Subject: A baler for our 1:16 tractors

Hello,

We sell farm models to adult collectors. Buyers of our 1:16 tractors keep asking for something to hitch behind them, so we want a 1:16 model of a twine-tie small square baler. It should look right from every side and be worth handling. Turning the flywheel, by finger or from the tractor's power take-off, should work the plunger. Rolling the model should move the pickup, the feed auger and the needles. Pickup, chute and jack should stay where they are set. It needn't make bales or tie knots.

We expect to sell 10,000 a year. Packed works cost should stay under 45 euros. Folded for its box, the model may be 400 mm long and 190 mm wide. It should feel solid in the hand: 500 to 900 g.

Our tractor has a drawbar 2 mm thick, 20 mm above the ground, with a 3 mm pin. Its power take-off stub is 2.2 mm across. The stub's end is 22.2 mm ahead of the pin and 15 mm above the drawbar.

People will push with a finger, say 10 N, on the hitch and on anything that moves, and lean a hand on the body with 30 N. Turning the flywheel should take no more than 2 N at its rim, hitched or not. A blocked mechanism mustn't break. Unhitched, the model should stand by itself, even on a 10 degree slope with its wheels chocked.

It lives indoors, and nobody will oil it. Owners keep these for decades, so drive parts that age should be replaceable at home with hand tools.

Our plant is a normal model maker's: pad printing, sheet and etched work, resin and metal casting, plastic and rubber moulding, wire forming, turning, spraying and hand assembly. The usual trade suppliers deliver fasteners, seals, springs, motors, belts and chain.

Regards,
Product manager, farm models

## Design

**What a finger and a tractor do to it**

1. **Load cases.** A 10 N finger on the 40 mm flywheel gives 10 × 20 = 200 N mm. The same finger on the hitch bends a long tongue. The hand's 30 N goes down through the wheels.

2. **Zinc carries the model.** Moulded ABS with a ballast weight would be cheaper to finish. But the tongue's bar is about 4.1 x 4.2 mm where it meets the body, 98 mm behind the hitch pin. There 10 N gives 980 N mm, or about 83 MPa. ABS yields near 40 MPa, die-cast zinc above 200. Zinc also brings the mass the customer wants.

3. **Width sets the pickup.** The pickup is 71 mm wide between its cheeks, and the model is 169 mm over the hub caps. A 94 mm pickup, 1.5 m at full size, would make it 192 mm, over the limit.

**Two drives that never meet**

4. **Flywheel and plunger.** The crankshaft lies across the case and carries the flywheel outside. A crank of 13 mm throw and a 38 mm rod move the plunger 26 mm. The PTO shaft meets the crankshaft at a right angle through 10:24 bevel gears. The 3.9 mm journal runs in a reamed 4.0 mm bore 12.1 mm long, so it can rock only 0.1 / 12.1, about half a degree.

5. **Wheels drive the rest.** One train for everything would need a timed link between plunger and needles. I keep the drives apart and keep the paths apart too. The plunger's face stops 13.3 mm behind the axle's line, and the needles come no nearer than 17.9 mm. They can't meet in any position.

6. **Belts where a finger can block.** Gears from axle to auger would pass a blocked auger's load to their teeth. Round 1 mm belts slip instead. The two belts are 80 and 86 mm long on paths of 86 and 92.5 mm, so about 8 % of stretch gives the grip. The reel sits close to the axle and takes two equal spur gears, 30 mm apart.

7. **Needles.** The second belt turns a cross shaft. A 13:20 gear pair then turns a disc whose pin, 8.7 mm off centre, pulls a 15.1 mm arm on the needle yoke. The yoke swings 74 degrees, and the needle tips rise about 6 mm above the roof. One stroke takes π × 47 × 20 / 13 = 227 mm of rolling.

8. **Dummies for the cost.** The knotter frames, feeder fork and tension springs are castings that don't work. Working knotters would add many tiny fitted pieces, and the brief doesn't ask for knots.

9. **One driven wheel.** The far wheel is pressed on the axle and drives. The near one runs free, so neither skids in a bend. Whether the far tyre grips enough to drive everything is to be tested.

**Reaching the tractor**

10. **Clevis.** Its gap is 2.2 mm and its hole 3.2 mm. The tongue is fixed, on two spigots 17 mm apart. With 10 N at the hitch the front spigot carries 10 × 122 / 17 = 72 N, about 10 MPa in shear. A swinging tongue would put that load on a pivot.

11. **A shaft that slides.** A shaft of fixed length can't be pushed onto the stub once the hitch is pinned. Mine has two joints that swivel 30 degrees and a slide of 12.5 mm. On this tractor it needs about 11 mm of slide, and its joints run at about 17 and 20 degrees. A rubber liner of 2.0 mm bore grips the 2.2 mm stub over 3.4 mm.

12. **It folds for the box.** With the PTO shaft drawn out and the chute's extension open, the model would be about 407 mm long. Closed and folded it is 361 mm.

**Staying where it is put**

13. **O-rings as brakes.** Jack, chute and pickup lever are held by shoulder pins that squeeze 2 x 1 O-rings. The shoulder sets the squeeze, so nobody has to adjust it. Pressed pins would shut the rings in, so these four pins have M1.6 threads and a cross in the head. A ring presses with about 6 N at a radius of 1.5 mm, so even with a friction of 1.0 it drags on its pin with only 6 × 1.5 = 9 N mm. The lever's ring is squeezed by 0.3 mm instead of 0.2 and presses with about 12 N, so its limit is 12 × 1.5 = 18 N mm. Tightened to 50 N mm, the pin takes about 30 N mm to loosen. The lever's pin has only four turns of thread in the feeder's thin end wall. Larger rings hold up the two PTO joints.

14. **Chute.** Two toes bear under the case. With 10 N on the open extension, 88.5 mm from the pivot, each toe carries 10 × 88.5 / 8.5 / 2 = 52 N.

15. **Stance.** Two wheels and the jack carry the model, 4 degrees nose down.

**Making 10,000 a year**

- **Case, feeder, tongue, drive guard, rims and most visible pieces:** hot-chamber zinc die castings, painted. The volume pays for dies, and small pieces share them. They need draft, mostly flat partings, and cast pegs or dowels. The case's rear dowel and the needle guards' rear legs sit in slots, so scatter in their spacing doesn't jam them.
- **Gears, pulleys, plunger, reel:** moulded acetal, which runs dry on steel. The small bevel pinion is zinc.
- **Stripper, comb, twine balls:** ABS moulded in colour, which saves painting.
- **Tyres:** moulded rubber, stretched over the rims.
- **Shafts and shoulder pins:** cold-heading steel wire with rolled knurls, which carry torque in the press fits. The four pins that hold O-rings have rolled threads instead, in tapped holes.
- **Needle guards:** bent 2 mm steel wire.
- **Bought:** sixteen 1.7 mm tapping screws, plain and grooved pins, a washer, O-rings, liner tube, belts and chain.

**Building order**

1. Screw the twine box to the feeder, fit the auger and its pulleys, and screw the feeder to the case body.
2. Build crank, rod and plunger, and the PTO shaft, at the bench. Lay both in the case side.
3. Close the case with six screws and press on the flywheel. A 6.5 mm hole in the far wall lets an anvil back the crankshaft.
4. Add the tongue with its jack, the PTO shield, top pieces, tension rails and knotter frames.
5. Fit the cross shaft, gear hood, knotter shaft, needles and needle guards.
6. Fit the pickup and lever, then axle, wheels, belts and drive guard.
7. Screw on the chute with its two threaded pins, pin on the extension, and hook on the chains.

**Against the brief**

- **Folded length and width:** met, 361 of 400 and 169 of 190 mm.
- **Mass:** met, 750 g in 500 to 900.
- **Drawbar and stub:** met on sizes; level, the clevis sits 23.5 - 3.9 = 19.6 mm up, for 20. The liner's grip is to be tested.
- **Flywheel, 2 N:** to be tested. I estimate about 1 N hitched. With the O-rings in the PTO joints squeezed by 0.42 mm it would be 1.1 N, but 2.1 N if every size in both joints fell at its tight limit, which adds 0.2 mm of squeeze. So the sockets squeeze them by 0.36 mm, and the limit comes to 2.1 - (2.1 - 1.1) × 0.06 / 0.2 = 1.8 N. Whether the loosest joint then still holds the shaft up has to be tested.
- **10 N finger:** tongue 83 MPa of zinc's 200, met. The comb misses: pushed sideways at a rear tip, 42 mm behind the rail, its 1.2 mm ABS rods would see 10 × 42 / 0.17 = 2470 MPa, and must become 1.6 mm spring wire, which sees about 1040 MPa. Pushed sideways at its tip, a needle sees about 250 MPa at its 2.5 mm root, and must be thicker or of spring steel. The other moving pieces are to be tested.
- **30 N hand:** the near wheel takes about 24 N, 5.45 mm outside its bearing. That is 110 MPa in the 2.3 mm spindle before the model's own weight. A hand on the feeder's far end is worse: 27 N, 11.65 mm outside the far bearing, is about 205 MPa in the 2.5 mm axle. Soft C10C yields near 200, so the axle must be thicker or harder. The case is to be tested.
- **Blocked mechanism:** belt slip is to be tested. The reel's gears and the flywheel's drive to the plunger have no slip, so they are to be tested blocked too.
- **Settings hold:** to be tested, as rubber friction varies.
- **Standing on 10 degrees:** to be tested. I estimate that it tips back at 16 to 18 degrees with the wheels chocked and free to turn. The nose is light: about 0.2 N on the open extension sets the model on its tail. This stays open: even the 150 g left under 900 g, all put at the hitch, would raise that to less than 2 N, so the customer must be asked what it should bear unhitched.
- **No oil:** acetal on steel and plain bearings with play serve this; wear is to be tested.
- **Replaceable parts:** met for belts and O-rings. The belts come out after unscrewing the drive guard and near hub cap and drawing out the axle. The O-rings of jack, chute and lever come out once their threaded pins are unscrewed, the lever's with the axle drawn out and the pickup down. In the PTO joints a small hammer and a 1.8 mm punch drive the cross pins out through their open holes. The coupler's rubber liner ages too, and it is glued in: a small screwdriver scrapes it out of its open end, and a new piece of tube is glued in. The tyres aren't glued; changing them by hand is to be tested.
- **Cost:** not costed; it has to be worked out against the 45 euros before release. Shared dies, dummy knotters, coloured plastics and press fits serve it.

Other trade-offs: the PTO sleeve's drafted bore has 0.5 mm of play at its wide end. Some small zinc walls are only 0.6 to 0.9 mm, and the case roof is thick at 2.1 mm. How these cast, draft on the deep case body, and the steep die shut-offs on feeder, stripper, upper rail and PTO shield, still have to be worked out with the die maker, and the drawing doesn't have the results yet.

design.py (build123d, millimetres) builds the pieces and their assembly, and ends with product, the parts list, where each made piece names the folder of its shop programs. Its other words: bodies: what moves as one, the first standing still; joins: how the copies of a body hold; joints: a tree, each at 0 in the pose drawn; holds_by: the pair that keeps a setting, or hand, or load; stops: copies that meet at the end of a range; loops: pins that close a linkage; couples: gears, screws, belts and cables; rolls: how it runs on the floor; order: each copy with the way it comes from, and how far; show: about six seconds of the product at work; along: threaded on before the wire is fixed; in_place: wound, tied or threaded where it sits; yearly: how many are made in a year; spec: the ratings, loads, sizes and flows of such a product; aside: pushed off its place meanwhile. Part 1 of 3:

FILE: design.py
"""Die-cast 1:16 model of a twine-tie square baler."""
from functools import cache
from math import acos, atan2, cos, degrees, dist, hypot, pi, radians, sin, sqrt, tan

from build123d import *

# The baler is drawn level about its axle: x to the rear, y to the feeder's side. It stands nose down by TILT.
TILT = 4
DRAFT = 1
SLOPE = tan(radians(DRAFT))
PEG, PEG_HOLE, PEG_LENGTH = 1.4, 1.5, 1.7  # glued pegs
DOWEL, DOWEL_HOLE = 2, 2.05  # cast pegs that place the screwed castings
PILOT, SCREW_HOLE = 1.5, 1.9  # for 1.7 mm tapping screws in zinc
SHAFT, SHAFT_SEAT, SHAFT_BEARING = 2.5, 2.45, 2.7  # seats grip on a rolled knurl
PIN, PIN_TIP, PIN_SEAT, PIN_EYE = 2, 1.5, 1.45, 2.15  # pivots: a smooth shoulder, and a knurled tip that is pressed in up to it
SMALL_PIN, SMALL_TIP, SMALL_SEAT, SMALL_EYE = 1.7, 1.2, 1.15, 1.85
SHORT_GRIP, SMALL_GRIP = 2.7, 1.5  # lengths of the shoulders
RING = 0.8  # a 2 x 1 O-ring, squeezed to brake a pivot
PLAY = 0.2

# Bale case
FRONT, REAR, BOTTOM, TOP = -85, 104.5, 8, 32.5
LIP, INNER, OUTER, FLANGE = 10.5, 12.4, 13.8, 14.5  # half widths
SEAM, MIDDLE = -LIP, (BOTTOM + TOP) / 2
RAIL, RAIL_Y, ROOF = 3.7, 12.5, 2.1
CASE_SCREWS = [(-82.5, 30.2), (39.6, 30.2), (-64.6, 10.4), (26.1, 10.4), (60.8, 10.4), (97, 10.4)]
SCREW_SEAT = -13.7
STRAPS = [(7, 14), (42, 48.4), (67.5, 69.3)]
DOOR_RIBS = [13, 16.3, 22.5, 26]
BOW_X = 81.3
FEEDER_SCREWS = [(-9, 14), (9, 14), (9, 26.5)]
CASE_DOWELS, FEEDER_DOWELS = [(-74, 10.2), (51, 10.2)], [(-10, 9.9), (11.5, 30.6)]
DOWEL_FLOAT = 0.35  # the rear dowel sits in a slot, with this much room to each end
ANVIL_HOLE = 6.5  # lets an anvil back the crankshaft while the flywheel is pressed on
TONGUE_SCREWS, TONGUE_LUG, SPIGOT, SPIGOT_LENGTH = [(-83, 4), (-66, 4)], 3.5, 3.4, 1.4  # a spigot round each screw carries the tongue
POST_X, POST_Y, POST_SCREW_Z, FORK_FOOT_Y = 4.7, (-19, -16), 26.6, 11.5
TUBE_Y, TUBE_Z, TUBE_D, TUBE_PEGS = -11, 37.5, 6, (-69.4, -7.3)
SHIELD_X, SHIELD_PEGS = -3, (-4, 6)

# Plunger drive
CRANK = (-45.6, 17.2)
FLYWHEEL_D, FLYWHEEL_BACK, FLYWHEEL_WIDTH = 40, -16.5, 8
CRANKSHAFT, CRANKSHAFT_SEAT, CRANKSHAFT_Y = 3, 2.95, (-22.6, -1.2)
JOURNAL, JOURNAL_BORE, JOURNAL_Y = 3.9, 4, (-18.8, -6.5)  # flywheel and gear are pressed up to its shoulders
MAIN_BEARING = (JOURNAL_Y[0] + PLAY / 2, JOURNAL_Y[1] - PLAY / 2)
THROW, ROD_LENGTH, ROD_Y, ROD_WIDTH = 13, 38, -0.8, SHORT_GRIP - 2 * PLAY
BEVEL_MODULE, PINION_TEETH, GEAR_TEETH = 0.8, 10, 24
CRANK_BACK, PINION_BACK, PINION_HUB, PLUNGER_WEB = 5.5, BEVEL_MODULE * GEAR_TEETH / 2, 12.5, ROD_Y - PLAY
CRANK_FACE = PLUNGER_WEB - SEAM
CRANK_PIN = (CRANK[0], CRANK[1] - THROW)
ROD_ANGLE = degrees(acos((MIDDLE - CRANK_PIN[1]) / ROD_LENGTH))  # from upright
WRIST = (CRANK[0] + ROD_LENGTH * sin(radians(ROD_ANGLE)), MIDDLE)

# Power take-off, measured forward from the crankshaft
PTO_RISE, PTO_D, PTO_NECK, PTO_FLAT = 3, 3.6, 2.6, 0.6
NOSE_BEARING = (37.1, 39.3)
REAR_YOKE, REAR_COLLAR = 2.7, 2.9  # half the rear joint's yoke, and its collar's radius: both turn clear of the shield's end
KNUCKLE, COUPLER_AT, DROOP, YAW, SWIVEL = 119, 32, 11, 8, 30
JOINT_BALL, JOINT_NECK, JOINT_BORE, JOINT_PIN, JOINT_SLOT = 3.1, 1.6, 3.3, 5, 2.3  # three radii, half the cross pin and its slot
JOINT_RING, JOINT_CORD, JOINT_SQUEEZE = 2.5, 1.8, 0.36  # the O-ring that brakes each joint has room to spread in its bore
SLEEVE, SLIDE_BAR, SLIDE, SLIDE_PIN, STOP_PIN = (-4.5, -22.5), 2.8, 12.5, (-20, 1.5), 1.4
LINER, LINER_BORE, LINER_LENGTH = 4, 2, 3.4  # grips the 1 3/8 inch stub of ISO 500 type 1, which at 1:16 is 2.2 across and ends 22.2 ahead of the hitch pin
SUPPORT_X, SUPPORT_PIN_Z, SUPPORT_HALF = -145, -4.5, PTO_D / 2 + 0.05

# Tongue and jack
HITCH_X, HITCH_HOLE, CLEVIS_Z, CLEVIS_GAP = -188, 3.2, -3.9, 2.2
JACK, JACK_Y, JACK_BLOCK, TONGUE_HALF = (-146.5, -4.7), -18, 2.5, 2.25
JACK_GRIP = 2 * TONGUE_HALF + RING

# Knotters and needles
CROSS = (25.5, 51.3)  # the shaft that drives them from the auger
KNOTTER_MODULE, CROSS_TEETH, KNOTTER_TEETH, KNOTTER_ANGLE, KNOTTER_GEARS = 0.6, 13, 20, 256.5, (14.2, 17.2)  # in the gear hood
KNOTTER = tuple(c + KNOTTER_MODULE * (CROSS_TEETH + KNOTTER_TEETH) / 2 * f(radians(KNOTTER_ANGLE)) for c, f in zip(CROSS, (cos, sin)))
KNOTTER_Y, KNOTTER_PEG_X, BREAST_PLATE_X = 5.4, 36.3, 41
KNOTTER_SHAFT, KNOTTER_SEAT, KNOTTER_BEARING = 2, 1.95, 2.15
CAM_D, CAM_Y = 18, (1.7, 4.3)  # beside its needle
DISC_D, DISC_Y, DISC_PIN = 23, (-16.8, -20.6), (30, 36.3)
YOKE, YOKE_LUG, YOKE_Y, YOKE_PIVOT = (45, 20.7), (39.9, 6.5), (15.3, 17), 2
NEEDLE_R, NEEDLE_D, NEEDLE_ROOT, NEEDLE_TIP = 25.8, 2.5, -41, -149
LIFT_ROD = 1.2
HOOP_X, HOOP_Y, HOOP_Z, HOOP_R, HOOP_BEND, HOOP_ANGLE, HOOP_WIRE = 45.3, 11.9, -11.4, 31.6, 3, 63, 2
HOOP_HALF = (HOOP_R - HOOP_BEND) * sin(radians(HOOP_ANGLE)) + HOOP_BEND
HOOP_SEAT, HOOP_BOSS = 4.4, 1.9  # depth of each leg's seat, and half the width of its boss in the chamber
HOOP_FLOAT = 0.65  # the rear seat is a slot, with this much room to each end
HOOP_TOP = BOTTOM + HOOP_SEAT - PLAY
HOOP_LEG = HOOP_TOP - (HOOP_Z + HOOP_R - (HOOP_R - HOOP_BEND) * cos(radians(HOOP_ANGLE)))
STAND_PEGS, STAND_HALF = (21, 50), 1.5
STAR, STAR_R, STAR_POINTS, STAR_Y = (52.4, 36.3), 6.5, 14, (-0.9, 0.3)

# Tension rails and chute
TENSION_X, TENSION_Y, TENSION_BOSS, RAIL_PEG_X = 88.5, 17.4, 36, 42.8
STEM, STEM_HOLE, STEM_END = 2, 2.1, 27.5  # each crank's stem passes through the rail into its spring
CHUTE, CHUTE_RISE, CHUTE_LENGTH, CHUTE_HALF, CHUTE_FOLD = (102.5, 10), 2.5, 53, 16, 73
SHEET, CHUTE_FLOOR = 1.1, -2.3
TOE, TOE_Y = -10, (8.8, 13)
CHUTE_RING_Y, CHUTE_PIN_Y = CHUTE_HALF - SHEET - RING, CHUTE_HALF + 0.1 - SHORT_GRIP  # where the brake rings and the pins' shoulders seat on the case
EXTENSION_LENGTH, EXTENSION_FOLD = 35.5, 154
CHUTE_EYE, EXTENSION_EYE, EYE_Z, EYE_HOLE = 25, 14, 1.2, 1.3
LINK_R, LINK_WIRE = 1.15, 0.44

# Feeder
HOOD_TOP, HOOD_FRONT, FEEDER_BACK, FEEDER_FLOOR, FEEDER_LIP = 47, -7.5, 14.5, 15.5, -13.5
FEEDER_PARTING, FEEDER_FLANGE, NEAR_WALL, END_WALL = 10.5, 3, (41.7, 44), (106, 108)
AUGER, AUGER_D, AUGER_PITCH = (-1, 30.5), 22, 20
CROSS_LENGTH, STUB_LENGTH, GEAR_HUB = 102.8, 17.3, 1.3
PULLEY_D, PULLEY_WIDTH, BELT_D, INNER_BELT, OUTER_BELT = 8, 2.4, 1, 111.5, 113.9
SHAFT_END = OUTER_BELT + PULLEY_WIDTH / 2
GUARD_Y, GUARD_POSTS = (110.3, SHAFT_END + 0.3), [(5.6, 35.7), (11, 39.9)]  # screwed on, for a change of belts
GUARD_FACE = GUARD_Y[1] + 1.2
TWINE_X, TWINE_Y, TWINE_Z, TWINE_SCREW_Z = (16.3, 35.6), (35.5, 97.5), (14, 31.5), 23
BALL_D, BALL_X, BALL_PITCH = 13.2, 26.8, 14.7
TWINE_MIDDLE = sum(TWINE_Y) / 2
BALLS = [TWINE_MIDDLE + (k - 1.5) * BALL_PITCH for k in range(4)]
TWINE_SCREWS = [TWINE_MIDDLE - BALL_PITCH, TWINE_MIDDLE + BALL_PITCH]

# Pickup
SPUR_MODULE, SPUR_TEETH, REEL_ANGLE = 1, 30, 175
REEL = (SPUR_MODULE * SPUR_TEETH * cos(radians(REEL_ANGLE)), SPUR_MODULE * SPUR_TEETH * sin(radians(REEL_ANGLE)))
PICKUP_Y, CHEEK, BAND_R, BAND, DECK = (33, 104.2), 1.5, 12.2, 1.2, 13.2
TINE_R, TINE_PITCH, TINE_COUNT = 15, 6.5, 10
TINES = [sum(PICKUP_Y) / 2 + (k - (TINE_COUNT - 1) / 2) * TINE_PITCH for k in range(TINE_COUNT)]
COMB, COMB_RAIL = (-67, 21), (4.4, 2)
COMB_ARCS = [[(-69, 21), (-72.3, 18.8), (-73.5, 14.5)], [(-65, 21), (-45, 23.8), (-23, 20)]]
ARM_WIDTH, ARM_DEPTH = 3, 2.7  # the arms that carry the comb
LEVER_Y, LEVER_TIP, LEVER_PIN, PICKUP_LIFT = (108.3, 110), (-17.5, 61), (-19, 16), (-14, 6)
WASHER = 0.3  # between the lever's slot and its brake ring

# Wheels
TYRE_R, TYRE_HALF, RIM_R, BEAD_R = 23.5, 5.25, 14.1, 12.3
WHEEL_Y, RIM_FACE, RIM_FLANGE = (-29.25, 121.65), 3.4, 3.8
SPINDLE, CAP_THREAD, CAP_PITCH, CAP_STUD = 2.3, 1.6, 0.35, 3.4  # the near wheel runs free on the spindle; both caps screw up to a shoulder
CAP_FLATS = 6  # across the flange of a cap, for a nut driver
CAP_Y = (WHEEL_Y[0] - RIM_FACE - PLAY, WHEEL_Y[1] + RIM_FACE)
AXLE_LENGTH = CAP_Y[1] - CAP_Y[0] + 2 * CAP_STUD

# Pivots that hold O-rings unscrew; they have the caps' thread
PIVOT_THREAD, PIVOT_TAP = 2.8, 3
PIVOT_HOLE = CAP_THREAD - CAP_PITCH, PIVOT_TAP + 0.55, {"tap": CAP_THREAD, "tap_depth": PIVOT_TAP}

X, Y, Z = Vector(1, 0, 0), Vector(0, 1, 0), Vector(0, 0, 1)
CUT, COMMON = Mode.SUBTRACT, Mode.INTERSECT


# Sketches

def outline(*corners):
    """A polygon; a corner's third number is its radius."""
    with BuildSketch() as sketch:
        Polygon(*[c[:2] for c in corners], align=None)
        for u, v, r in [c for c in corners if len(c) == 3 and c[2]]:
            fillet(sketch.vertices().sort_by_distance((u, v, 0))[0], r)
    return sketch.sketch


def rect(u0, u1, v0, v1, r=0):
    return outline((u0, v0, r), (u1, v0, r), (u1, v1, r), (u0, v1, r))


def square(centre, size, r=0):
    return rect(centre[0] - size / 2, centre[0] + size / 2, centre[1] - size / 2, centre[1] + size / 2, r)


def discs(d, *centres):
    with BuildSketch() as sketch, Locations(*centres):
        Circle(d / 2)
    return sketch.sketch


def bar(width, *points):
    """A strip with round ends through the points."""
    with BuildSketch() as sketch:
        for a, b in zip(points, points[1:]):
            with Locations(Location(((a[0] + b[0]) / 2, (a[1] + b[1]) / 2), degrees(atan2(b[1] - a[1], b[0] - a[0])))):
                SlotCenterToCenter(dist(a, b), width)
    return sketch.sketch


def slot(centre, width, reach):
    """A hole that is drawn out by its reach to each side."""
    return bar(width, (centre[0] - reach, centre[1]), (centre[0] + reach, centre[1]))


def arc_slot(r, start, sweep_angle, width):
    with BuildSketch() as sketch:
        SlotArc(Edge.make_circle(r, start_angle=start, end_angle=start + sweep_angle), width)
    return sketch.sketch


def polar(r, angle, centre=(0, 0)):
    return centre[0] + r * cos(radians(angle)), centre[1] + r * sin(radians(angle))


def ring_of(r, count, start=0):
    return [polar(r, start + 360 * k / count) for k in range(count)]


def star(tip, root, count):
    """A wheel with pointed teeth."""
    step = 360 / count
    return outline(*[polar(r, (k + part) * step) for k in range(count) for r, part in ((root, -0.4), (tip, -0.09), (tip, 0.09), (root, 0.4))])


def tooth(r, thickness, addendum, dedendum):
    """A 20 degree involute tooth that stands on the x axis, on a pitch circle of radius r."""
    base = r * cos(radians(20))
    involute = lambda radius: tan(a := acos(min(base / radius, 1))) - a
    flank = [polar(radius, degrees(thickness / 2 / r + involute(r) - involute(radius))) for radius in (r - dedendum, r, r + addendum)]
    other = [(x, -y) for x, y in flank]
    with BuildSketch() as sketch:
        with BuildLine():
            ThreePointArc(*flank)
            Line(flank[2], other[2])
            ThreePointArc(*other)
            Polyline(other[0], (other[0][0] - 0.4, other[0][1]), (flank[0][0] - 0.4, flank[0][1]), flank[0])
        make_face()
    return sketch.sketch


# Features

def plane(axis, at):
    """The sketch plane across an axis: (y, z) across X, (x, z) across Y, (x, y) across Z."""
    return Plane.YZ.offset(at) if axis == X else Plane.XZ.offset(-at) if axis == Y else Plane.XY.offset(at)


def pad(axis, sketch, start, end, draft=None, mode=Mode.ADD):
    """Extrudes a sketch; what is deeper than 3 mm narrows toward its end by the draft."""
    draft = DRAFT * (abs(end - start) > 3.01) if draft is None else draft
    return extrude(plane(axis, start) * sketch, abs(end - start), dir=axis * (end - start), taper=draft, mode=mode)


def slab(axis, sketch, parting, half, draft=None, mode=Mode.ADD):
    """A pad to both sides of the die's parting."""
    for end in (parting - half, parting + half):
        pad(axis, sketch, parting, end, draft, mode)


def rib(axis, sketch, start, end, pull, parting):
    """A pad that lies across the die's pull: its two ends lean in from the parting."""
    lean = 0.4 * (end - start)
    reach = abs(lean) / SLOPE
    wedge = outline((start, 0), (start + lean, -reach), (end - lean, -reach), (end, 0), (end - lean, reach), (start + lean, reach))
    with BuildPart() as part:
        pad(axis, sketch, start, end, 0)
        extrude(Plane(pull * parting, axis, axis.cross(pull)) * wedge, 200, both=True, mode=COMMON)
    add(part.part)


def cut(axis, sketch, start, end):
    pad(axis, sketch, start, end, 0, CUT)


def turn(about, *profile, mode=Mode.ADD):
    """Revolves an (r, z) profile about Z, or an (x, r) profile about X."""
    revolve(Plane.XZ * outline(*profile), about, mode=mode)


def rod(d, *points, mode=Mode.ADD):
    """A round bar through the points, with a ball at each bend."""
    for a, b in zip(points, points[1:]):
        add(Solid.make_cylinder(d / 2, dist(a, b), Plane(a, z_dir=Vector(b) - Vector(a))), mode=mode)
    for bend in points[1:-1]:
        add(Pos(*bend) * Solid.make_sphere(d / 2 + 0.05), mode=mode)


def wire(d, path):
    sweep(Plane(path @ 0, z_dir=path % 0) * discs(d, (0, 0)), path)


def pegs(z, *places):
    pad(Z, discs(PEG, *places), z, z - PEG_LENGTH)


def spur(module, teeth, width, bore):
    """A spur gear on z = 0, with a tooth on the x axis."""
    r = module * teeth / 2
    with BuildSketch() as sketch:
        Circle(r - 1.25 * module)
        with PolarLocations(0, teeth):
            add(tooth(r, pi * module / 2 - 0.12, module, 1.25 * module))
        Circle(bore / 2, mode=CUT)
    pad(Z, sketch.sketch, 0, width)


def drill(holes):
    """Holes (mouth, direction, diameter, depth, and how it is finished), each ending in a 118 degree point; threads are cut to their full diameter."""
    for mouth, direction, d, depth, *finish in holes:
        place = Plane(mouth, z_dir=direction)
        revolve(Plane(mouth, place.x_dir, -place.y_dir) * outline((0, -0.5), (d / 2, -0.5), (d / 2, depth), (0, depth + 0.3 * d)), Axis(mouth, direction), mode=CUT)
        for thread in [f for f in finish if "tap" in f]:
            add(Solid.make_cylinder(thread["tap"] / 2, thread["tap_depth"], place), mode=CUT)


# Bale case

def case_wall(s):
    """One side of the case with its corner rails, straps and rivets; s is -1 on the flywheel's side."""
    side = outline((FRONT, BOTTOM), (REAR, BOTTOM, REAR - CHUTE[0]), (REAR, TOP), (FRONT, TOP))
    rails = side - rect(FRONT - 1, REAR + 1, BOTTOM + RAIL, TOP - RAIL)
    pad(Y, side, s * INNER, s * OUTER)
    pad(Y, rails, s * INNER, s * LIP)
    pad(Y, rails + [rect(*x, BOTTOM, TOP) for x in STRAPS] + [rect(70.3, 78.6, z - 0.7, z + 0.7) for z in DOOR_RIBS], s * OUTER, s * FLANGE)
    pad(X, outline((s * OUTER, BOTTOM), (s * FLANGE, BOTTOM), (s * 18.2, MIDDLE, 25), (s * FLANGE, TOP), (s * OUTER, TOP)), BOW_X - 1.2, BOW_X + 1.2)
    rivets = [(x, 30.6) for x in (20, 44, 54, 67, 77, 94)] + [(x, 9.9) for x in (19, 44, 54, 68.4, 77)] + [(68.4, z) for z in (15, 20, 25)]
    pad(Y, discs(1.1, *rivets), s * FLANGE, s * (FLANGE + 0.4))
    pad(Y, discs(1.1, (46, 27), (76.7, 22.5)), s * FLANGE, s * (FLANGE + 0.4))
    pad(Y, discs(1.1, (24, 15), (27.3, 16), (16, 15), (16, 25), (56.3, 25.4), (59, 25.4), (61.7, 25.4)) + rect(-66, 1, 27.2, 28), s * OUTER, s * (OUTER + 0.4))
    hook = [(0, -1.8), (6.3, -1.6, 0.4), (6.3, -0.7, 0.4), (3.5, -0.6, 0.5)]  # an open eye for the chain
    rib(X, Pos(s * OUTER, 29.6) * outline(*[(s * c[0], k * c[1], *c[2:]) for k in (1, -1) for c in hook[::k]]), 102.2, 103.6, Y, s * OUTER)
    cut(Y, discs(YOKE_PIVOT + PLAY, YOKE), s * LIP, s * 16)
    cut(Y, discs(4.8, CHUTE), s * CHUTE_RING_Y, s * FLANGE)
    cut(Y, discs(PIN + 0.1, CHUTE), s * CHUTE_PIN_Y, s * FLANGE)
    for x, half in [(HOOP_X - HOOP_HALF, HOOP_BOSS), (HOOP_X + HOOP_HALF, HOOP_BOSS + HOOP_FLOAT)]:
        pad(Y, rect(x - half, x + half, BOTTOM, BOTTOM + HOOP_SEAT + 1.5), s * INNER, s * (HOOP_Y - HOOP_BOSS))
    pad(Z, slot((HOOP_X + HOOP_HALF, s * HOOP_Y), HOOP_WIRE + 0.2, HOOP_FLOAT), BOTTOM, BOTTOM + HOOP_SEAT, DRAFT, CUT)


def wall_holes(s):
    return [((HOOP_X - HOOP_HALF, s * HOOP_Y, BOTTOM), Z, HOOP_WIRE + 0.1, HOOP_SEAT), ((CHUTE[0], s * CHUTE_PIN_Y, CHUTE[1]), Y * -s, *PIVOT_HOLE)]


def pto_point(s):
    return CRANK[0] - s * cos(radians(PTO_RISE)), SEAM, CRANK[1] + s * sin(radians(PTO_RISE))


def pto_bearings():
    for d, start, end in [(PTO_D + PLAY, 15, NOSE_BEARING[0]), (PTO_NECK + PLAY, 36, 41), (5.8, NOSE_BEARING[1], 41)]:
        rod(d, pto_point(start), pto_point(end), mode=CUT)


ROOF_PEGS = [(SHIELD_X, y) for y in SHIELD_PEGS] + [(KNOTTER_PEG_X, y) for y in (-KNOTTER_Y, KNOTTER_Y)] + [(RAIL_PEG_X, 0), (POST_X, FORK_FOOT_Y)]
CASE_BODY_HOLES = wall_holes(1) + [((x, y, TOP), -Z, PEG_HOLE, 2.4) for x, y in ROOF_PEGS + [(x, RAIL_Y) for x in STAND_PEGS]]
CASE_BODY_HOLES += [((x, SEAM, z), Y, DOWEL_HOLE, 2.4) for x, z in CASE_DOWELS[:1]]
AXLE_BOSS = WHEEL_Y[0] + TYRE_HALF + PLAY
CASE_SIDE_HOLES = wall_holes(-1) + [((x, -RAIL_Y, TOP), -Z, PEG_HOLE, 2.4) for x in TUBE_PEGS] + [((0, AXLE_BOSS, 0), Y, SHAFT_BEARING, 12)]
CASE_SIDE_HOLES += [((x, SEAM + SPIGOT_LENGTH, z), -Y, PILOT, 4.8) for x, z in TONGUE_SCREWS]
CASE_SIDE_HOLES += [((CRANK[0], MAIN_BEARING[1], CRANK[1]), -Y, JOURNAL_BORE, 13.5, {"d": JOURNAL_BORE - 0.2, "ream": JOURNAL_BORE, "rpm": 2400})]

def make_case_body(drilled=True):
    with BuildPart() as part:
        case_wall(1)
        for x0, x1, reach in [(FRONT, -79, SEAM), (-80, -19, 7), (-20, 14, SEAM), (34, 45, SEAM)]:  # roof, open over crank and needles
            pad(Y, rect(x0, x1, TOP - ROOF, TOP), INNER, reach)
        for x0, x1, reach in [(FRONT, -62.4, SEAM), (-63, -21, 5), (-22, 14, SEAM), (26.1, 60.8, SEAM)]:  # floor
            pad(Y, rect(x0, x1, BOTTOM, BOTTOM + ROOF), INNER, reach)
        pad(Y, rect(FRONT, FRONT + 2.6, BOTTOM, TOP), INNER, SEAM)  # nose
        pad(Y, rect(-66.6, -62.6, BOTTOM + 1, 22), INNER, SEAM)  # pinion bearing
        pad(Y, discs(4.4, *CASE_SCREWS) + discs(4.2, CASE_DOWELS[0]) + slot(CASE_DOWELS[1], 4.2, DOWEL_FLOAT), INNER, SEAM)
        pad(Y, discs(4.4, *FEEDER_SCREWS), OUTER, FLANGE)
        pad(Y, discs(DOWEL, *FEEDER_DOWELS), FLANGE, FLANGE + PEG_LENGTH)
        pto_bearings()
        cut(Y, discs(PILOT, *CASE_SCREWS), SEAM, SEAM + 5.4)
        cut(Y, discs(SCREW_HOLE, *FEEDER_SCREWS) + rect(-12, 6, 18, 28, 1), INNER, FLANGE)  # feed opening
        pad(Y, slot(CASE_DOWELS[1], DOWEL + 0.1, DOWEL_FLOAT), SEAM, SEAM + 2.4, DRAFT, CUT)
        cut(Y, discs(ANVIL_HOLE, CRANK), INNER, OUTER)
        drill(CASE_BODY_HOLES * drilled)
    return part.part

def make_case_side(drilled=True):
    with BuildPart() as part:
        case_wall(-1)
        pad(Y, rect(FRONT, FRONT + 2.2, BOTTOM, TOP) + rect(-66.2, -63, BOTTOM, 22) + discs(4, *CASE_SCREWS), -INNER, SEAM)
        pad(Y, discs(4.6, *CASE_SCREWS), -OUTER, -FLANGE)
        pad(Y, discs(DOWEL, *CASE_DOWELS), SEAM, SEAM + PEG_LENGTH)
        rib(X, outline((-OUTER, 10.5), (-20, 12, 4), (-20, 22, 4), (-OUTER, 23.5)), -81, -73.5, Y, -OUTER)  # slip clutch guard
        pad(Y, rect(-79.5, -75, 13.5, 20.5, 1), -INNER, -18, mode=CUT)
        pad(Y, rect(-79.8, -73.5, 22, 29.5, 0.6), -OUTER, -16.5)
        pad(Y, rect(-71.5, -67.3, 11, TOP, 0.5), -OUTER, -17.3)  # chain guard
        pad(Y, rect(-71.9, -66.9, 25.3, 26.3), -OUTER, -17.7)
        pad(Y, rect(-85.5, -64, 7, 8.4), -INNER, -18.5)  # shelf
        pedestal = outline((FRONT, BOTTOM), (-87.5, -0.4), (-62, -0.4), (-64, BOTTOM))
        pad(Y, pedestal, -INNER, SEAM)
        pad(Y, pedestal, -INNER, -15, DRAFT)
        pad(Y, bar(1.2, (-86.6, 0.3), (-84.6, 7)), -15, -17.5, DRAFT)
        pad(Y, discs(SPIGOT, *TONGUE_SCREWS), SEAM, SEAM + SPIGOT_LENGTH)
        pad(Y, discs(4, (POST_X, POST_SCREW_Z)), -INNER, SEAM)
        for end in MAIN_BEARING:
            pad(Y, discs(6.4, CRANK), -INNER, end, 2)
        pad(Y, outline((-12, BOTTOM), (-3, -5, 3), (3, -5, 3), (15, BOTTOM)), -INNER, -FLANGE)  # axle bracket
        pad(Y, discs(6.4, (0, 0)), -INNER, AXLE_BOSS)
        pad(Y, rect(POST_X - 2.5, POST_X + 2.5, 14, TOP), -OUTER, POST_Y[1], DRAFT)
        pad(Y, rect(POST_X - 3.5, POST_X + 3.5, 13, 18) - rect(POST_X - 2.3, POST_X + 2.3, 14, 19), -OUTER, -17.5)  # seat of the post
        pad(Y, outline((8, TOP), (8, 46.8), (26, 46.8, 4), (35, TOP)), -INNER, -FLANGE)  # knotter stand
        pad(Y, rect(8, 11.2, 37.6, 46.8, 0.5), -FLANGE, -18.5)
        pad(Y, discs(6, KNOTTER), -FLANGE, DISC_Y[0] + PLAY, DRAFT)
        pad(Y, discs(4.6, KNOTTER), -INNER, -2 * KNOTTER_Y - PLAY)
        pto_bearings()
        cut(Y, rect(-58.8, -51, 12.2, 23, 1), -INNER, -OUTER)  # room for the pinion
        cut(Y, discs(KNOTTER_BEARING, KNOTTER), SEAM, -17)
        cut(Y, discs(SCREW_HOLE, *CASE_SCREWS) + discs(PILOT, (POST_X, POST_SCREW_Z)), SEAM, -17)
        cut(Y, discs(3.4, *CASE_SCREWS), SCREW_SEAT, -15)
        drill(CASE_SIDE_HOLES * drilled)
    return part.part


def make_top_tube():
    front, rear = TUBE_PEGS
    with BuildPart() as part:
        rod(TUBE_D, (front, TUBE_Y, TUBE_Z), (rear, TUBE_Y, TUBE_Z))
        pad(Z, rect(front + 3, rear - 2, TUBE_Y - 1.3, TUBE_Y + 1.3, 1), TUBE_Z - TUBE_D / 2, TUBE_Z + 1.2, mode=CUT)  # cored from below
        guard = outline((TUBE_Y - 6.2, TOP), (TUBE_Y + 6.2, TOP), (TUBE_Y + 6.3, 43.8, 6.2), (TUBE_Y - 6.3, 43.8, 6.2))
        rib(X, guard, front - 2.1, front + 2.1, Z, TUBE_Z)
        for z in (TOP, 41.3):  # rear bracket
            pad(Z, rect(rear - 1, rear + 1, TUBE_Y - 3.8, TUBE_Y + 3.8, 0.5), TUBE_Z, z)
        rod(3.6, (rear, TUBE_Y, TUBE_Z), (SHIELD_X - 1, TUBE_Y, TUBE_Z))
        pegs(TOP, (front, -RAIL_Y), (rear, -RAIL_Y))
    return part.part


def make_fork_shield():
    with BuildPart() as part:
        slab(X, outline((-14.5, TOP), (27, TOP), (27, 52.5, 3), (18, 51.5), (-14.5, 42)), SHIELD_X, 0.8)
        pad(X, outline((-4, TOP), (-2.4, TOP), (-2.4, 35.5), (12.9, 35.5), (12.9, TOP), (14.5, TOP), (14.5, 37), (-4, 37)), SHIELD_X, -13)
        pegs(TOP, *[(SHIELD_X, y) for y in SHIELD_PEGS])
    return part.part


FEEDER_POST_HOLES = [((POST_X, POST_Y[0], POST_SCREW_Z), Y, SCREW_HOLE, 3.5)]


def make_feeder_post(drilled=True):
    # The post with the link and arms of the feeder fork, which stands still
    with BuildPart() as part:
        slab(X, rect(*POST_Y, 14, 59), POST_X, 2.2)
        slab(X, bar(3.6, (-17, 56), (-12, 55.4)), POST_X, 1.6)
        rod(2.2, (POST_X, -12, 55.4), (POST_X, 32, 57))
        rod(3.2, (POST_X, -6.5, 55.6), (POST_X, -4, 55.7))
        slab(X, bar(3.4, (22.5, 58.3), (FORK_FOOT_Y, TOP + 1.9)) + bar(3.2, (32.5, 56.2), (28, 46), (13, 36)), POST_X, 1.2)
        slab(X, bar(2, (28, 46), (28, 30), (24, 21)), POST_X, 0.8)  # its tine reaches into the trough
        slab(X, discs(1.6, (22.5, 58), (32.5, 56), (-13, 55.5), (28, 46)), POST_X, 2.1)
        slab(X, rect(FORK_FOOT_Y - 3, FORK_FOOT_Y + 3, TOP + 0.05, TOP + 1.4), POST_X, 3.5)  # foot
        pegs(TOP + 0.15, (POST_X, FORK_FOOT_Y))
        drill(FEEDER_POST_HOLES * drilled)
    return part.part


# Plunger drive

FLYWHEEL_HUB = FLYWHEEL_BACK - JOURNAL_Y[0]
FLYWHEEL_HOLES = [((0, 0, FLYWHEEL_HUB), Z, CRANKSHAFT_SEAT, 4)]


def make_flywheel(drilled=True):
    r, w = FLYWHEEL_D / 2, FLYWHEEL_WIDTH
    with BuildPart() as part:
        turn(Axis.Z, (0, FLYWHEEL_HUB), (3.3, FLYWHEEL_HUB), (3.4, 3, 0.4), (8, 3), (9, 5.6, 0.5), (13, 5.6, 0.5), (13.2, 2.6), (r - 3.1, 2.6, 0.5), (r - 3, 0), (r, 0), (r - 0.15, w, 0.7),
             (r - 3, w, 0.4), (r - 3.2, 4.4, 0.5), (15, 4.4, 0.5), (14.8, w - 0.3, 0.8), (7, w - 0.3, 0.4), (6.2, 4.8, 0.5), (4.2, 4.8), (4, 6.4), (2.6, 6.4), (2.5, 7.2), (1.4, 7.2), (1.3, w, 0.4), (0, w))
        pad(Z, discs(1.2, *ring_of(13, 6, 45)), w - 0.4, w + 0.2)
        drill(FLYWHEEL_HOLES * drilled)
    return part.part


def stepped(*steps, c=0.2):
    """The profile of a shaft of (diameter, length) steps, with broken ends."""
    z, corners = 0, []
    for d, length in steps:
        corners += [(d / 2, z), (d / 2, z := z + length)]
    first, last = corners[0][0], corners[-1][0]
    return [(0, 0), (first - c, 0), (first, c), *corners[1:-1], (last, z - c), (last - c, z), (0, z)]


def shoulder_pin(head, height, d, grip, tip, length):
    """Wire, profile and knurl of a pivot whose head lies under z = 0."""
    profile = [(r, z - height) for r, z in stepped((head, height), (d, grip), (tip, length))]
    return d, [(0, -height), (head / 4, -height), (head / 2, -height / 2), *profile[3:]], [(grip + 0.2, grip + length - 0.3)]


def pivot(grip):
    """The same for a pivot with a thread, which has no knurl."""
    profile = [(r, z - 1) for r, z in stepped((3.6, 1), (PIN, grip), (CAP_BLANK, CAP_PITCH), (CAP_THREAD, PIVOT_THREAD - CAP_PITCH))]
    return PIN, [(0, -1), (1.1, -1), (1.8, -0.5), *profile[3:]], []


def axle_profile(*stud):
    spindle = 2 * PLAY + RIM_FACE + TYRE_HALF
    return stepped(*stud, (SPINDLE, spindle), (SHAFT, CAP_Y[1] - CAP_Y[0] - spindle), *stud[::-1])


CRANK_STEPS = [(CRANKSHAFT, JOURNAL_Y[0] - CRANKSHAFT_Y[0]), (JOURNAL, JOURNAL_Y[1] - JOURNAL_Y[0]), (CRANKSHAFT, CRANKSHAFT_Y[1] - JOURNAL_Y[1])]
CAP_BLANK = CAP_THREAD - 0.65 * CAP_PITCH
SHAFTS = {  # wire, profile and knurled lengths; gears, pulleys and disc are pressed flush with an end, or against each other
    "crankshaft": (JOURNAL, stepped(*CRANK_STEPS), [(0.3, 3.5), (16.4, 21.1)]),
    "knotter_shaft": (KNOTTER_SHAFT, stepped((KNOTTER_SHAFT, KNOTTER_GEARS[1] - DISC_Y[1])), [(0.3, 2.9), (6.4, 21), (34.3, 37.5)]),
    "stub_shaft": (SHAFT, stepped((SHAFT, STUB_LENGTH)), [(0.3, 4.8), (12.6, STUB_LENGTH - 0.3)]),
    "cross_shaft": (SHAFT, stepped((SHAFT, CROSS_LENGTH)), [(2.1, 4.9), (CROSS_LENGTH - 6.6, CROSS_LENGTH - 0.3)]),
    "axle": (SHAFT, axle_profile((CAP_THREAD, CAP_STUD - CAP_PITCH), (CAP_BLANK, CAP_PITCH)), [(AXLE_LENGTH - 18, AXLE_LENGTH - CAP_STUD - 0.3)]),
    "short_pin": shoulder_pin(3.6, 1, PIN, SHORT_GRIP, PIN_TIP, 2.8),
    "pivot_pin": pivot(SHORT_GRIP),
    "jack_pin": pivot(JACK_GRIP),
    "small_pin": shoulder_pin(2.7, 0.7, SMALL_PIN, SMALL_GRIP, SMALL_TIP, 2.4),
}


def shaft(name):
    with BuildPart() as part:
        turn(Axis.Z, *SHAFTS[name][1])
    return part.part


def make_crankshaft():
    return shaft("crankshaft")


def make_short_pin():
    return shaft("short_pin")


def threaded_pin(name):
    """A pivot with the same cross in its head as the screws."""
    with BuildPart() as part:
        turn(Axis.Z, *SHAFTS[name][1])
        cut(Z, rect(-0.9, 0.9, -0.2, 0.2) + rect(-0.2, 0.2, -0.9, 0.9), -1, -0.4)
    return part.part


def make_pivot_pin():
    return threaded_pin("pivot_pin")


def make_jack_pin():
    return threaded_pin("jack_pin")


def make_small_pin():
    return shaft("small_pin")


def bevel_teeth(teeth, mate, thickness, addendum, dedendum, start):
    """Straight bevel teeth on their root cone, with the apex at the origin; the tooth's sizes are in modules."""
    m, cone = BEVEL_MODULE, atan2(teeth, mate)
    r = m * teeth / 2 / cos(cone)
    section = Pos(-r, 0) * tooth(r, thickness * m, addendum * m, dedendum * m)
    heel = Plane((m * teeth / 2, 0, m * mate / 2), (cos(cone), 0, -sin(cone)), (sin(cone), 0, cos(cone))) * section.face()
    one = Solid.make_loft([heel.scale(f, about=(0, 0, 0)).outer_wire() for f in (0.7, 1.15)])
    with PolarLocations(0, teeth, start):
        add(one)
    root = (m * teeth / 2 - dedendum * m * cos(cone), m * mate / 2 + dedendum * m * sin(cone))
    return [(root[0] * f, root[1] * f) for f in (0.7, 1.15)]


def make_crank_gear():
    """Bevel gear and crank in one."""
    with BuildPart() as part:
        toe, heel = bevel_teeth(GEAR_TEETH, PINION_TEETH, 1.3, 0.65, 1.35, 180 + PTO_RISE + 180 / GEAR_TEETH)
        turn(Axis.Z, (0, JOURNAL_Y[1] - SEAM), (3, JOURNAL_Y[1] - SEAM), (3.1, 4.8), (toe[0] - 0.5, 4.8), toe, heel, (heel[0], 7), (0, 7))
        pad(Z, discs(19.6, (0, 0)), 0, 7, 0, COMMON)
        pad(Z, bar(5.2, (0, 0), (0, THROW)), CRANK_BACK, CRANK_FACE)
        pad(Z, bar(2, (0, 5), (0, THROW - 3.5)), CRANK_FACE, 7, DRAFT, CUT)
        cut(Z, discs(CRANKSHAFT_SEAT, (0, 0)) + discs(PIN_SEAT, (0, THROW)), 0, CRANK_FACE)
    return part.part


def make_pinion():
    with BuildPart() as part:
        toe, heel = bevel_teeth(PINION_TEETH, GEAR_TEETH, 1.6, 1.1, 0.9, 0)
        turn(Axis.Z, (0, toe[1]), toe, heel, (0, heel[1]))
        cut(Z, discs(16, (0, 0)), PINION_BACK, 15)
        pad(Z, discs(5.2, (0, 0)), PINION_BACK, PINION_HUB)
        pad(Z, discs(PTO_NECK + 0.15, (0, 0)) - rect(PTO_FLAT + 0.08, 2, -2, 2), PINION_HUB, toe[1], 0.55, CUT)
    return part.part


def make_connecting_rod():
    eyes = [(0, 0), (ROD_LENGTH, 0)]
    with BuildPart() as part:
        slab(Z, discs(5.2, *eyes), 0, ROD_WIDTH / 2)
        slab(Z, bar(3, *eyes), 0, 0.9)
        cut(Z, discs(PIN_EYE, *eyes), -2, 2)
    return part.part


def make_plunger():
    """Drawn about its wrist pin; its skirts have the chamber's draft."""
    face = PLUNGER_WEB
    half = MIDDLE - BOTTOM - ROOF + (INNER - face) * SLOPE - PLAY
    skirts = outline((-5, -half), (8, -half, 1), (8, half, 1), (-5, half), (-5, half - 1.7), (6.3, half - 1.7, 0.5), (6.3, 1.7 - half, 0.5), (-5, 1.7 - half))
    with BuildPart() as part:
        pad(Y, skirts, face, LIP - PLAY)
        pad(Y, skirts, face, PLAY - LIP)
        pad(Y, rect(-3, 7, 1 - half, half - 1), face, face - 1.5)
        pad(Y, discs(4.6, (0, 0)), face, face - 3)
        cut(Y, discs(PIN_SEAT, (0, 0)), face, face - 3)
    return part.part


# Power take-off: x runs back along the shaft

def joint_ball(x, across):
    """The ball of a universal joint: the socket's cross pin drives it by an hourglass slot, and rocks in it."""
    lean = radians(SWIVEL + 1)
    waist = (PIN + 0.04) / 2 / cos(lean)
    mouth = waist + 4 * tan(lean)
    add(Pos(x, 0, 0) * Solid.make_sphere(JOINT_BALL))
    cut(across, outline((x + waist, 0), (x + mouth, 4), (x - mouth, 4), (x - waist, 0), (x - mouth, -4), (x + mouth, -4)), -JOINT_SLOT / 2, JOINT_SLOT / 2)


def make_pto_shaft():
    # The rear universal joint is cast solid, as the tongue doesn't swing
    r, neck, inside, outside = PTO_D / 2, PTO_NECK / 2, NOSE_BEARING[0] - PLAY, NOSE_BEARING[1] + PLAY
    shoulder = PINION_HUB + 0.1
    stations = [(7.2, 0), (7.2, neck), (shoulder, neck), (shoulder, r), (inside, r), (inside, neck), (outside, neck), (outside, 2.6), (45, 2.2), (45.2, 4.6), (47, 4.6), (47.2, 2.2), (49, 2.2),
                (49.2, 1), (53.5, 1), (54, REAR_COLLAR), (54.3, REAR_COLLAR), (55.4, 2.6), (58, 2.6), (60, r), (KNUCKLE - 5.5, r), (KNUCKLE - 4.5, JOINT_NECK), (KNUCKLE, JOINT_NECK), (KNUCKLE, 0)]
    with BuildPart() as part:
        turn(Axis.X, *[(-s, radius) for s, radius in stations])
        cut(Y, rect(-shoulder, -7, -2, 2), PTO_FLAT, 2)
        slab(Y, rect(-54.6, -47.5, -REAR_YOKE, REAR_YOKE, 1.5), 0, 1.2)  # open yoke
        cut(Y, rect(-52.1, -49.4, -1.4, 1.4, 0.8), -3, 3)
        slab(Y, discs(2, (-53.2, 0)), 0, REAR_YOKE)
        slab(Y, discs(1.2, (-44.8, 3.4), (-44.8, -3.4)), 0, 0.9)
        joint_ball(-KNUCKLE, Z)
    return part.part


SKIRT, SHIELD_ROOF, SHIELD_END = -2.6, 3.3, -114.5
SUPPORT = (SUPPORT_X - CRANK[0]) / cos(radians(PTO_RISE))


def arch(half=3, top=SHIELD_ROOF, r=1.6):
    """A section of the shield; with no sizes, its inside."""
    return outline((-half, SKIRT), (half, SKIRT), (half - 0.12, top, r), (0.12 - half, top, r))


def shield_relief():
    return outline((-60, SKIRT), (-50, SKIRT), (-50, SHIELD_ROOF), (-52, SHIELD_ROOF))


SADDLE_HALF = 4
PTO_SHIELD_HOLES = [((SUPPORT, SADDLE_HALF, SUPPORT_PIN_Z), -Y, PIN, 2 * SADDLE_HALF + 0.5)]


def make_pto_shield(drilled=True):
    with BuildPart() as part:
        for section, start, end in [(arch(4, 4.4, 0.8), -51, -80), (arch(4.5, 5, 0.9), -79, -106), (arch(4.9, 5.4, 1), SUPPORT - 3.5, SUPPORT - 5), (arch(4.8, 5.2, 4), -105, SHIELD_END)]:
            rib(X, section, start, end, Z, SKIRT)
        for x, top in [(-55, 4.4), (-82, 5)]:  # rivets
            pad(Z, discs(1.1, (x, 0)), top - 0.2, top + 0.3)
        pad(X, arch(), -50, SHIELD_END, 0, CUT)
        cut(Y, shield_relief(), -5, 5)
        r = (PTO_D + PLAY) / 2
        throat = outline((-r - 0.1, -7), (r + 0.1, -7), (r, r, r - 0.05), (-r, r, r - 0.05))
        for x in (-64, -110):  # ribs that ride on the shaft
            rib(X, rect(-3.5, 3.5, SKIRT, 3.6) - throat, x, x - 1.5, Z, 3.6)
        saddle = rect(-3.5, 3.5, SKIRT, 3.6) + rect(-SADDLE_HALF, SADDLE_HALF, SUPPORT_PIN_Z - 2.2, SKIRT)  # pinned to the support
        rib(X, saddle - throat, SUPPORT - 2.5, SUPPORT + 2.5, Z, 3.6)
        drill(PTO_SHIELD_HOLES * drilled)
    return part.part


JOINT_MOUTH = (JOINT_BORE * cos(radians(SWIVEL)) - JOINT_NECK) / sin(radians(SWIVEL))  # stops the ball's neck
JOINT_GAP = (JOINT_CORD - JOINT_SQUEEZE) / 2
JOINT_RING_X = -sqrt((JOINT_BALL + JOINT_GAP) ** 2 - ((JOINT_RING + JOINT_CORD) / 2) ** 2)
DOWEL_FIT = {"d": PIN - 0.2, "ream": PIN - 0.02, "rpm": 4500}  # for the plain cross pins
PTO_SLEEVE_HOLES = [((0, JOINT_PIN, 0), -Y, PIN, 2 * JOINT_PIN + 1, DOWEL_FIT), ((*SLIDE_PIN, -3), Z, STOP_PIN, 6)]
COUPLER_HOLES = [((0, 0, -JOINT_PIN), Z, PIN, 2 * JOINT_PIN + 1, DOWEL_FIT)]
COUPLER_END = -8


def joint_socket(pin_axis):
    slab(pin_axis, discs(4, (0, 0)), 0, JOINT_PIN)
    pad(X, discs(2 * JOINT_BORE, (0, 0)), JOINT_MOUTH, JOINT_RING_X - JOINT_GAP, mode=CUT)

def make_pto_sleeve(drilled=True):
    with BuildPart() as part:
        turn(Axis.X, (JOINT_MOUTH, 0), (JOINT_MOUTH, 4), (1, 4.7, 2), (-3.8, 4.7, 2.5), (-6.5, 3.4), (SLEEVE[1], 2.85), (SLEEVE[1], 0))
        joint_socket(Y)
        pad(Z, discs(2.6, SLIDE_PIN), 0, -3)
        pad(X, square((0, 0), SLIDE_BAR + 0.5, 0.6), JOINT_RING_X - JOINT_GAP, SLEEVE[1], 0.55, CUT)  # closest at its mouth
        drill(PTO_SLEEVE_HOLES * drilled)
    return part.part


def make_pto_slide():
    """Its square bar slides in the sleeve, and the end of a notch stops it on a pin."""
    (x, y), r = SLIDE_PIN, STOP_PIN / 2
    with BuildPart() as part:
        turn(Axis.X, (SLEEVE[1], 0), (SLEEVE[1], 2.85), (-23.6, 4.4, 1.5), (-26.3, 4.4, 1.5), (-27.5, 2.8), (-27.5, JOINT_NECK), (-COUPLER_AT, JOINT_NECK), (-COUPLER_AT, 0))
        pad(X, square((0, 0), SLIDE_BAR, 0.6), SLEEVE[1], SLEEVE[0], 0)
        cut(Z, rect(x - r - PLAY, x + r + SLIDE, y - r - PLAY, 3), -2, 2)
        for end in (-5, 5):
            pad(Z, rect(-26.3, -23.8, -1.4, 1.4, 1), 0, end, -DRAFT, CUT)
        joint_ball(-COUPLER_AT, Y)
    return part.part


def make_coupler(drilled=True):
    with BuildPart() as part:
        turn(Axis.X, (JOINT_MOUTH, 0), (JOINT_MOUTH, 4), (1, 4.4, 2), (-4.2, 4.4, 2), (-5.8, 3.1), (COUPLER_END, 3, 0.5), (COUPLER_END, 0))
        joint_socket(Z)
        pad(X, discs(LINER + 0.12, (0, 0)), COUPLER_END, COUPLER_END + LINER_LENGTH, mode=CUT)
        drill(COUPLER_HOLES * drilled)
    return part.part


# Tongue

SUPPORT_PIN = polar(SUPPORT_PIN_Z, 90 - PTO_RISE, pto_point(-SUPPORT)[::2])
TONGUE_HOLES = [((HITCH_X, SEAM, CLEVIS_Z + 2.3), -Z, HITCH_HOLE, 5)]  # for a 3 mm drawbar pin
TONGUE_HOLES += [((x, SEAM, z), Y, SPIGOT + 0.05, SPIGOT_LENGTH + 0.1) for x, z in TONGUE_SCREWS]
TONGUE_HOLES += [((SUPPORT_PIN[0], SEAM + SUPPORT_HALF, SUPPORT_PIN[1]), -Y, PIN, 2 * SUPPORT_HALF + 0.5)]  # the shield's grooved pin grips here too

def make_tongue(drilled=True):
    # Fixed in the field position, where a full-size one also swings to a second
    with BuildPart() as part:
        slab(Y, outline((-175, -3.7), (-88, -0.7), (-44, -0.7), (-44, -4.6), (-88, -4.9), (-175, -7.9)), SEAM, TONGUE_HALF - 0.2, DRAFT)
        for z in (CLEVIS_Z + CLEVIS_GAP / 2, CLEVIS_Z - CLEVIS_GAP / 2 - 1.2):
            rib(Z, bar(5.6, (HITCH_X, SEAM), (-183, SEAM)), z, z + 1.2, Y, SEAM)
        mouth = [(HITCH_X - 3, CLEVIS_GAP / 2 + 0.5), (HITCH_X - 1.8, CLEVIS_GAP / 2)]  # leads in a drawbar of 2 mm
        cut(Y, outline(*[(x, CLEVIS_Z + s * z) for s in (1, -1) for x, z in mouth[::s]]), SEAM - 3, SEAM + 3)
        slab(Y, outline((-182, -0.8, 1), (-176, -0.2), (-176, -9), (-182, -6.2, 1)), SEAM, 2, DRAFT)
        slab(Y, rect(-177, -174.6, -10.2, 0.6, 0.5), SEAM, 5)
        slab(Y, outline((-175, 0.6), (-168, -3.6), (-168, -7.7), (-175, -10.2)), SEAM, 1.3)
        slab(Y, discs(1.4, (-179, -2.3), (-179, -5.5)), SEAM, 2.7)
        slab(Y, rect(JACK[0] - 4.5, JACK[0] + 7, JACK[1] - JACK_BLOCK, JACK[1] + JACK_BLOCK), SEAM, TONGUE_HALF)
        slab(Y, rect(SUPPORT_X - 3, SUPPORT_X + 4.4, -3, 14.4), SEAM, 0.8)  # support of the shaft
        slab(Y, rect(SUPPORT_X - 3, SUPPORT_X - 1.8, -3, 14.4) + rect(SUPPORT_X + 3.2, SUPPORT_X + 4.4, -3, 14.4), SEAM, 2, DRAFT)
        top = pto_point(-SUPPORT)[2] - PTO_D / 2 - PLAY
        slab(Y, rect(SUPPORT_X - 1.3, SUPPORT_X + 1.5, -3, top) + discs(4.6, SUPPORT_PIN), SEAM, SUPPORT_HALF, DRAFT)
        slab(Y, bar(1.4, (-111, -6), (-106, -6), (-87.6, -11.2), (-70, -4.4)) + bar(1.4, (-87.6, -11.2), (-76, -9), (-62, -8.5), (-46, -9.3), (-45, -4)), SEAM, 0.7, DRAFT)  # braces
        slab(Y, bar(3, (-85.5, -4), (-85.5, -7.5)) + bar(1.6, (-87.6, -10), (-87.6, -12)), SEAM, 1.5)  # latch
        slab(Y, rect(-90, -72, -3, -1.4), SEAM, 6)
        pad(Y, outline((-86.4, -2), (-62.6, -2), (-62.6, BOTTOM - 0.3, 2), (-86.4, BOTTOM - 0.3, 2)), SEAM, SEAM + TONGUE_LUG)
        cut(Y, discs(SCREW_HOLE, *TONGUE_SCREWS) + discs(PIN_EYE, JACK), SEAM - 3, SEAM + 4)
        drill(TONGUE_HOLES * drilled)
    return part.part


JACK_FACE = SEAM - TONGUE_HALF - JACK_Y
JACK_HOLES = [((0, JACK_FACE, 0), -Y, *PIVOT_HOLE)]


def make_jack(drilled=True):
    """Drawn about its pivot; it swings up beside the tongue, and a finger stops it under the bar."""
    sole = lambda x: -(TYRE_R + (JACK[0] + x) * sin(radians(TILT))) / cos(radians(TILT)) - JACK[1]
    finger_d = 2.2
    finger = (JACK_BLOCK + finger_d / 2, -JACK_BLOCK - finger_d / 2)
    with BuildPart() as part:
        rod(4.2, (0, 0, 0), (0, 0, 27))
        rod(3.4, (0, 0, sole(0) + 0.8), (0, 0, 0))
        slab(Y, rect(-3, 3, -3, 3, 0.5), 0, 2.5)
        slab(Y, bar(1.3, (-3.5, 28.2), (1, 27.4)), 0, 0.8)  # crank
        pad(Y, discs(0.8, *[(0, z) for z in range(6, 24, 3)]), 0, -2.35)
        slab(Y, outline((-5, sole(-5) + 0.8), (-3, sole(-3)), (3, sole(3)), (5, sole(5) + 0.8), (5, sole(5) + 1.9), (3, sole(3) + 1.3), (-3, sole(-3) + 1.3), (-5, sole(-5) + 1.9)), 0, 2.4)
        pad(Y, discs(5.6, (0, 0)), 0, JACK_FACE)
        pad(Y, bar(3, (0, 0), finger), 0, JACK_FACE)
        pad(Y, discs(finger_d, finger), JACK_FACE, JACK_FACE + 2)
        drill(JACK_HOLES * drilled)
    return part.part


# Knotters and needles

def make_knotter():
    # Drawn on its foot, which butts against the breast plate; it takes its needle's tip, and ties no knot
    back = BREAST_PLATE_X - KNOTTER_PEG_X
    with BuildPart() as part:
        slab(Y, outline((-7.6, 3.6, 0.6), (-5.4, 6.8, 1), (-3, 6.4), (3.7, 3.9, 1), (3.7, 0), (-2.6, 0), (-5.1, 3.2)), 0, 1.2)
        slab(Y, bar(1.4, (-2.8, 5), (-1.1, 3.4), (2.9, 4.4)) + bar(1.8, (-0.6, 4.4), (-1.1, 7.9)), 0, 2.6)  # bill hook and twine holder
        slab(Y, rect(-2.6, back, 0, 1.2), 0, 2.6)
        pegs(0, (0, 0))
    return part.part


def make_cam_gear():
    """Drawn about its needle's plane; the hubs of the two fill the shaft between its bearings."""
    r, (face, back) = CAM_D / 2, CAM_Y
    with BuildPart() as part:
        pad(Z, discs(CAM_D, (0, 0)), back, back - 1.2)
        pad(Z, discs(CAM_D, (0, 0)) - discs(CAM_D - 2.6, (0, 0)) + discs(5.4, (0, 0)), back - 1.2, face + 0.6)
        pad(Z, discs(1.1, *[polar(r - 0.65, a) for a in range(-150, -29, 12)]), face + 0.6, face)  # teeth
        for end in (-KNOTTER_Y, KNOTTER_Y):
            pad(Z, discs(4.4, (0, 0)), back, end)
        cut(Z, discs(KNOTTER_SEAT, (0, 0)), -KNOTTER_Y, KNOTTER_Y)
        pad(Z, discs(KNOTTER_SEAT + 0.15, (0, 0)), -KNOTTER_Y, face, 0.55, CUT)  # it grips under the cam only
    return part.part


def make_knotter_gear():
    with BuildPart() as part:
        spur(KNOTTER_MODULE, KNOTTER_TEETH, KNOTTER_GEARS[1] - KNOTTER_GEARS[0], KNOTTER_SEAT)
    return part.part


def make_cross_pinion():
    with BuildPart() as part:
        spur(KNOTTER_MODULE, CROSS_TEETH, KNOTTER_GEARS[1] - KNOTTER_GEARS[0], SHAFT_SEAT)
    return part.part


GEAR_HOOD_HOLES = [((STAR[0], STAR_Y[1] + PLAY, STAR[1]), Y, SMALL_SEAT, 2.9)]


def make_gear_hood(drilled=True):
    """The far knotter stand with the hood of the gears, the trip arm and the star wheel's boss."""
    x, z = CROSS
    hood = lambda r, foot: outline((x - r, foot), (x + r, foot), (x + r, z + r, r - 0.4), (x - r, z + r, r - 0.4))
    back = RAIL_Y + STAND_HALF
    with BuildPart() as part:
        stand = outline((17, TOP), (60, TOP), (60, 34.3), (34, 34.3), (x + 5, 46), (x - 9.5, 46), (x - 9.5, 53.5, 4), (x - 2, 53.5), (x - 2, 47), (x - 6, 47))
        slab(Y, hood(6.5, 45) + stand + bar(4.4, (STAR[0], 34.7), STAR), RAIL_Y, STAND_HALF)
        pad(Y, hood(6.5, 45) - rect(x - 7, x, 44, 49.2), back, 30, 0.8)
        pad(Y, hood(5.2, 43), 30, back, 0.8, CUT)
        wire(2.4, Wire(plane(Y, RAIL_Y) * trip_arm()))
        pad(Y, discs(3.8, STAR), RAIL_Y, STAR_Y[1] + PLAY)
        cut(Y, discs(KNOTTER_BEARING, KNOTTER), 10, back)
        cut(Y, discs(SHAFT + 0.15, CROSS), SHAFT_END - CROSS_LENGTH - PLAY, back)
        pegs(TOP, *[(peg, RAIL_Y) for peg in STAND_PEGS])
        drill(GEAR_HOOD_HOLES * drilled)
    return part.part


def trip_arm():
    with BuildLine() as path:
        FilletPolyline((31, 48), (59.5, 44.3), (57.5, 33.6), radius=4)
    return path.wire()


def make_star_wheel():
    with BuildPart() as part:
        pad(Z, star(STAR_R, 3.9, STAR_POINTS) - discs(SMALL_EYE, (0, 0)), 0, STAR_Y[1] - STAR_Y[0])
    return part.part


def make_knotter_shaft():
    return shaft("knotter_shaft")


DISC_THROW = (DISC_PIN[0] - KNOTTER[0], DISC_PIN[1] - KNOTTER[1])
DISC_FACE = DISC_Y[0] - DISC_Y[1]
CLUTCH_DISC_HOLES = [((0, 0, DISC_FACE), -Z, KNOTTER_SEAT, 4.3), ((*DISC_THROW, DISC_FACE), -Z, SMALL_SEAT, 4.3)]
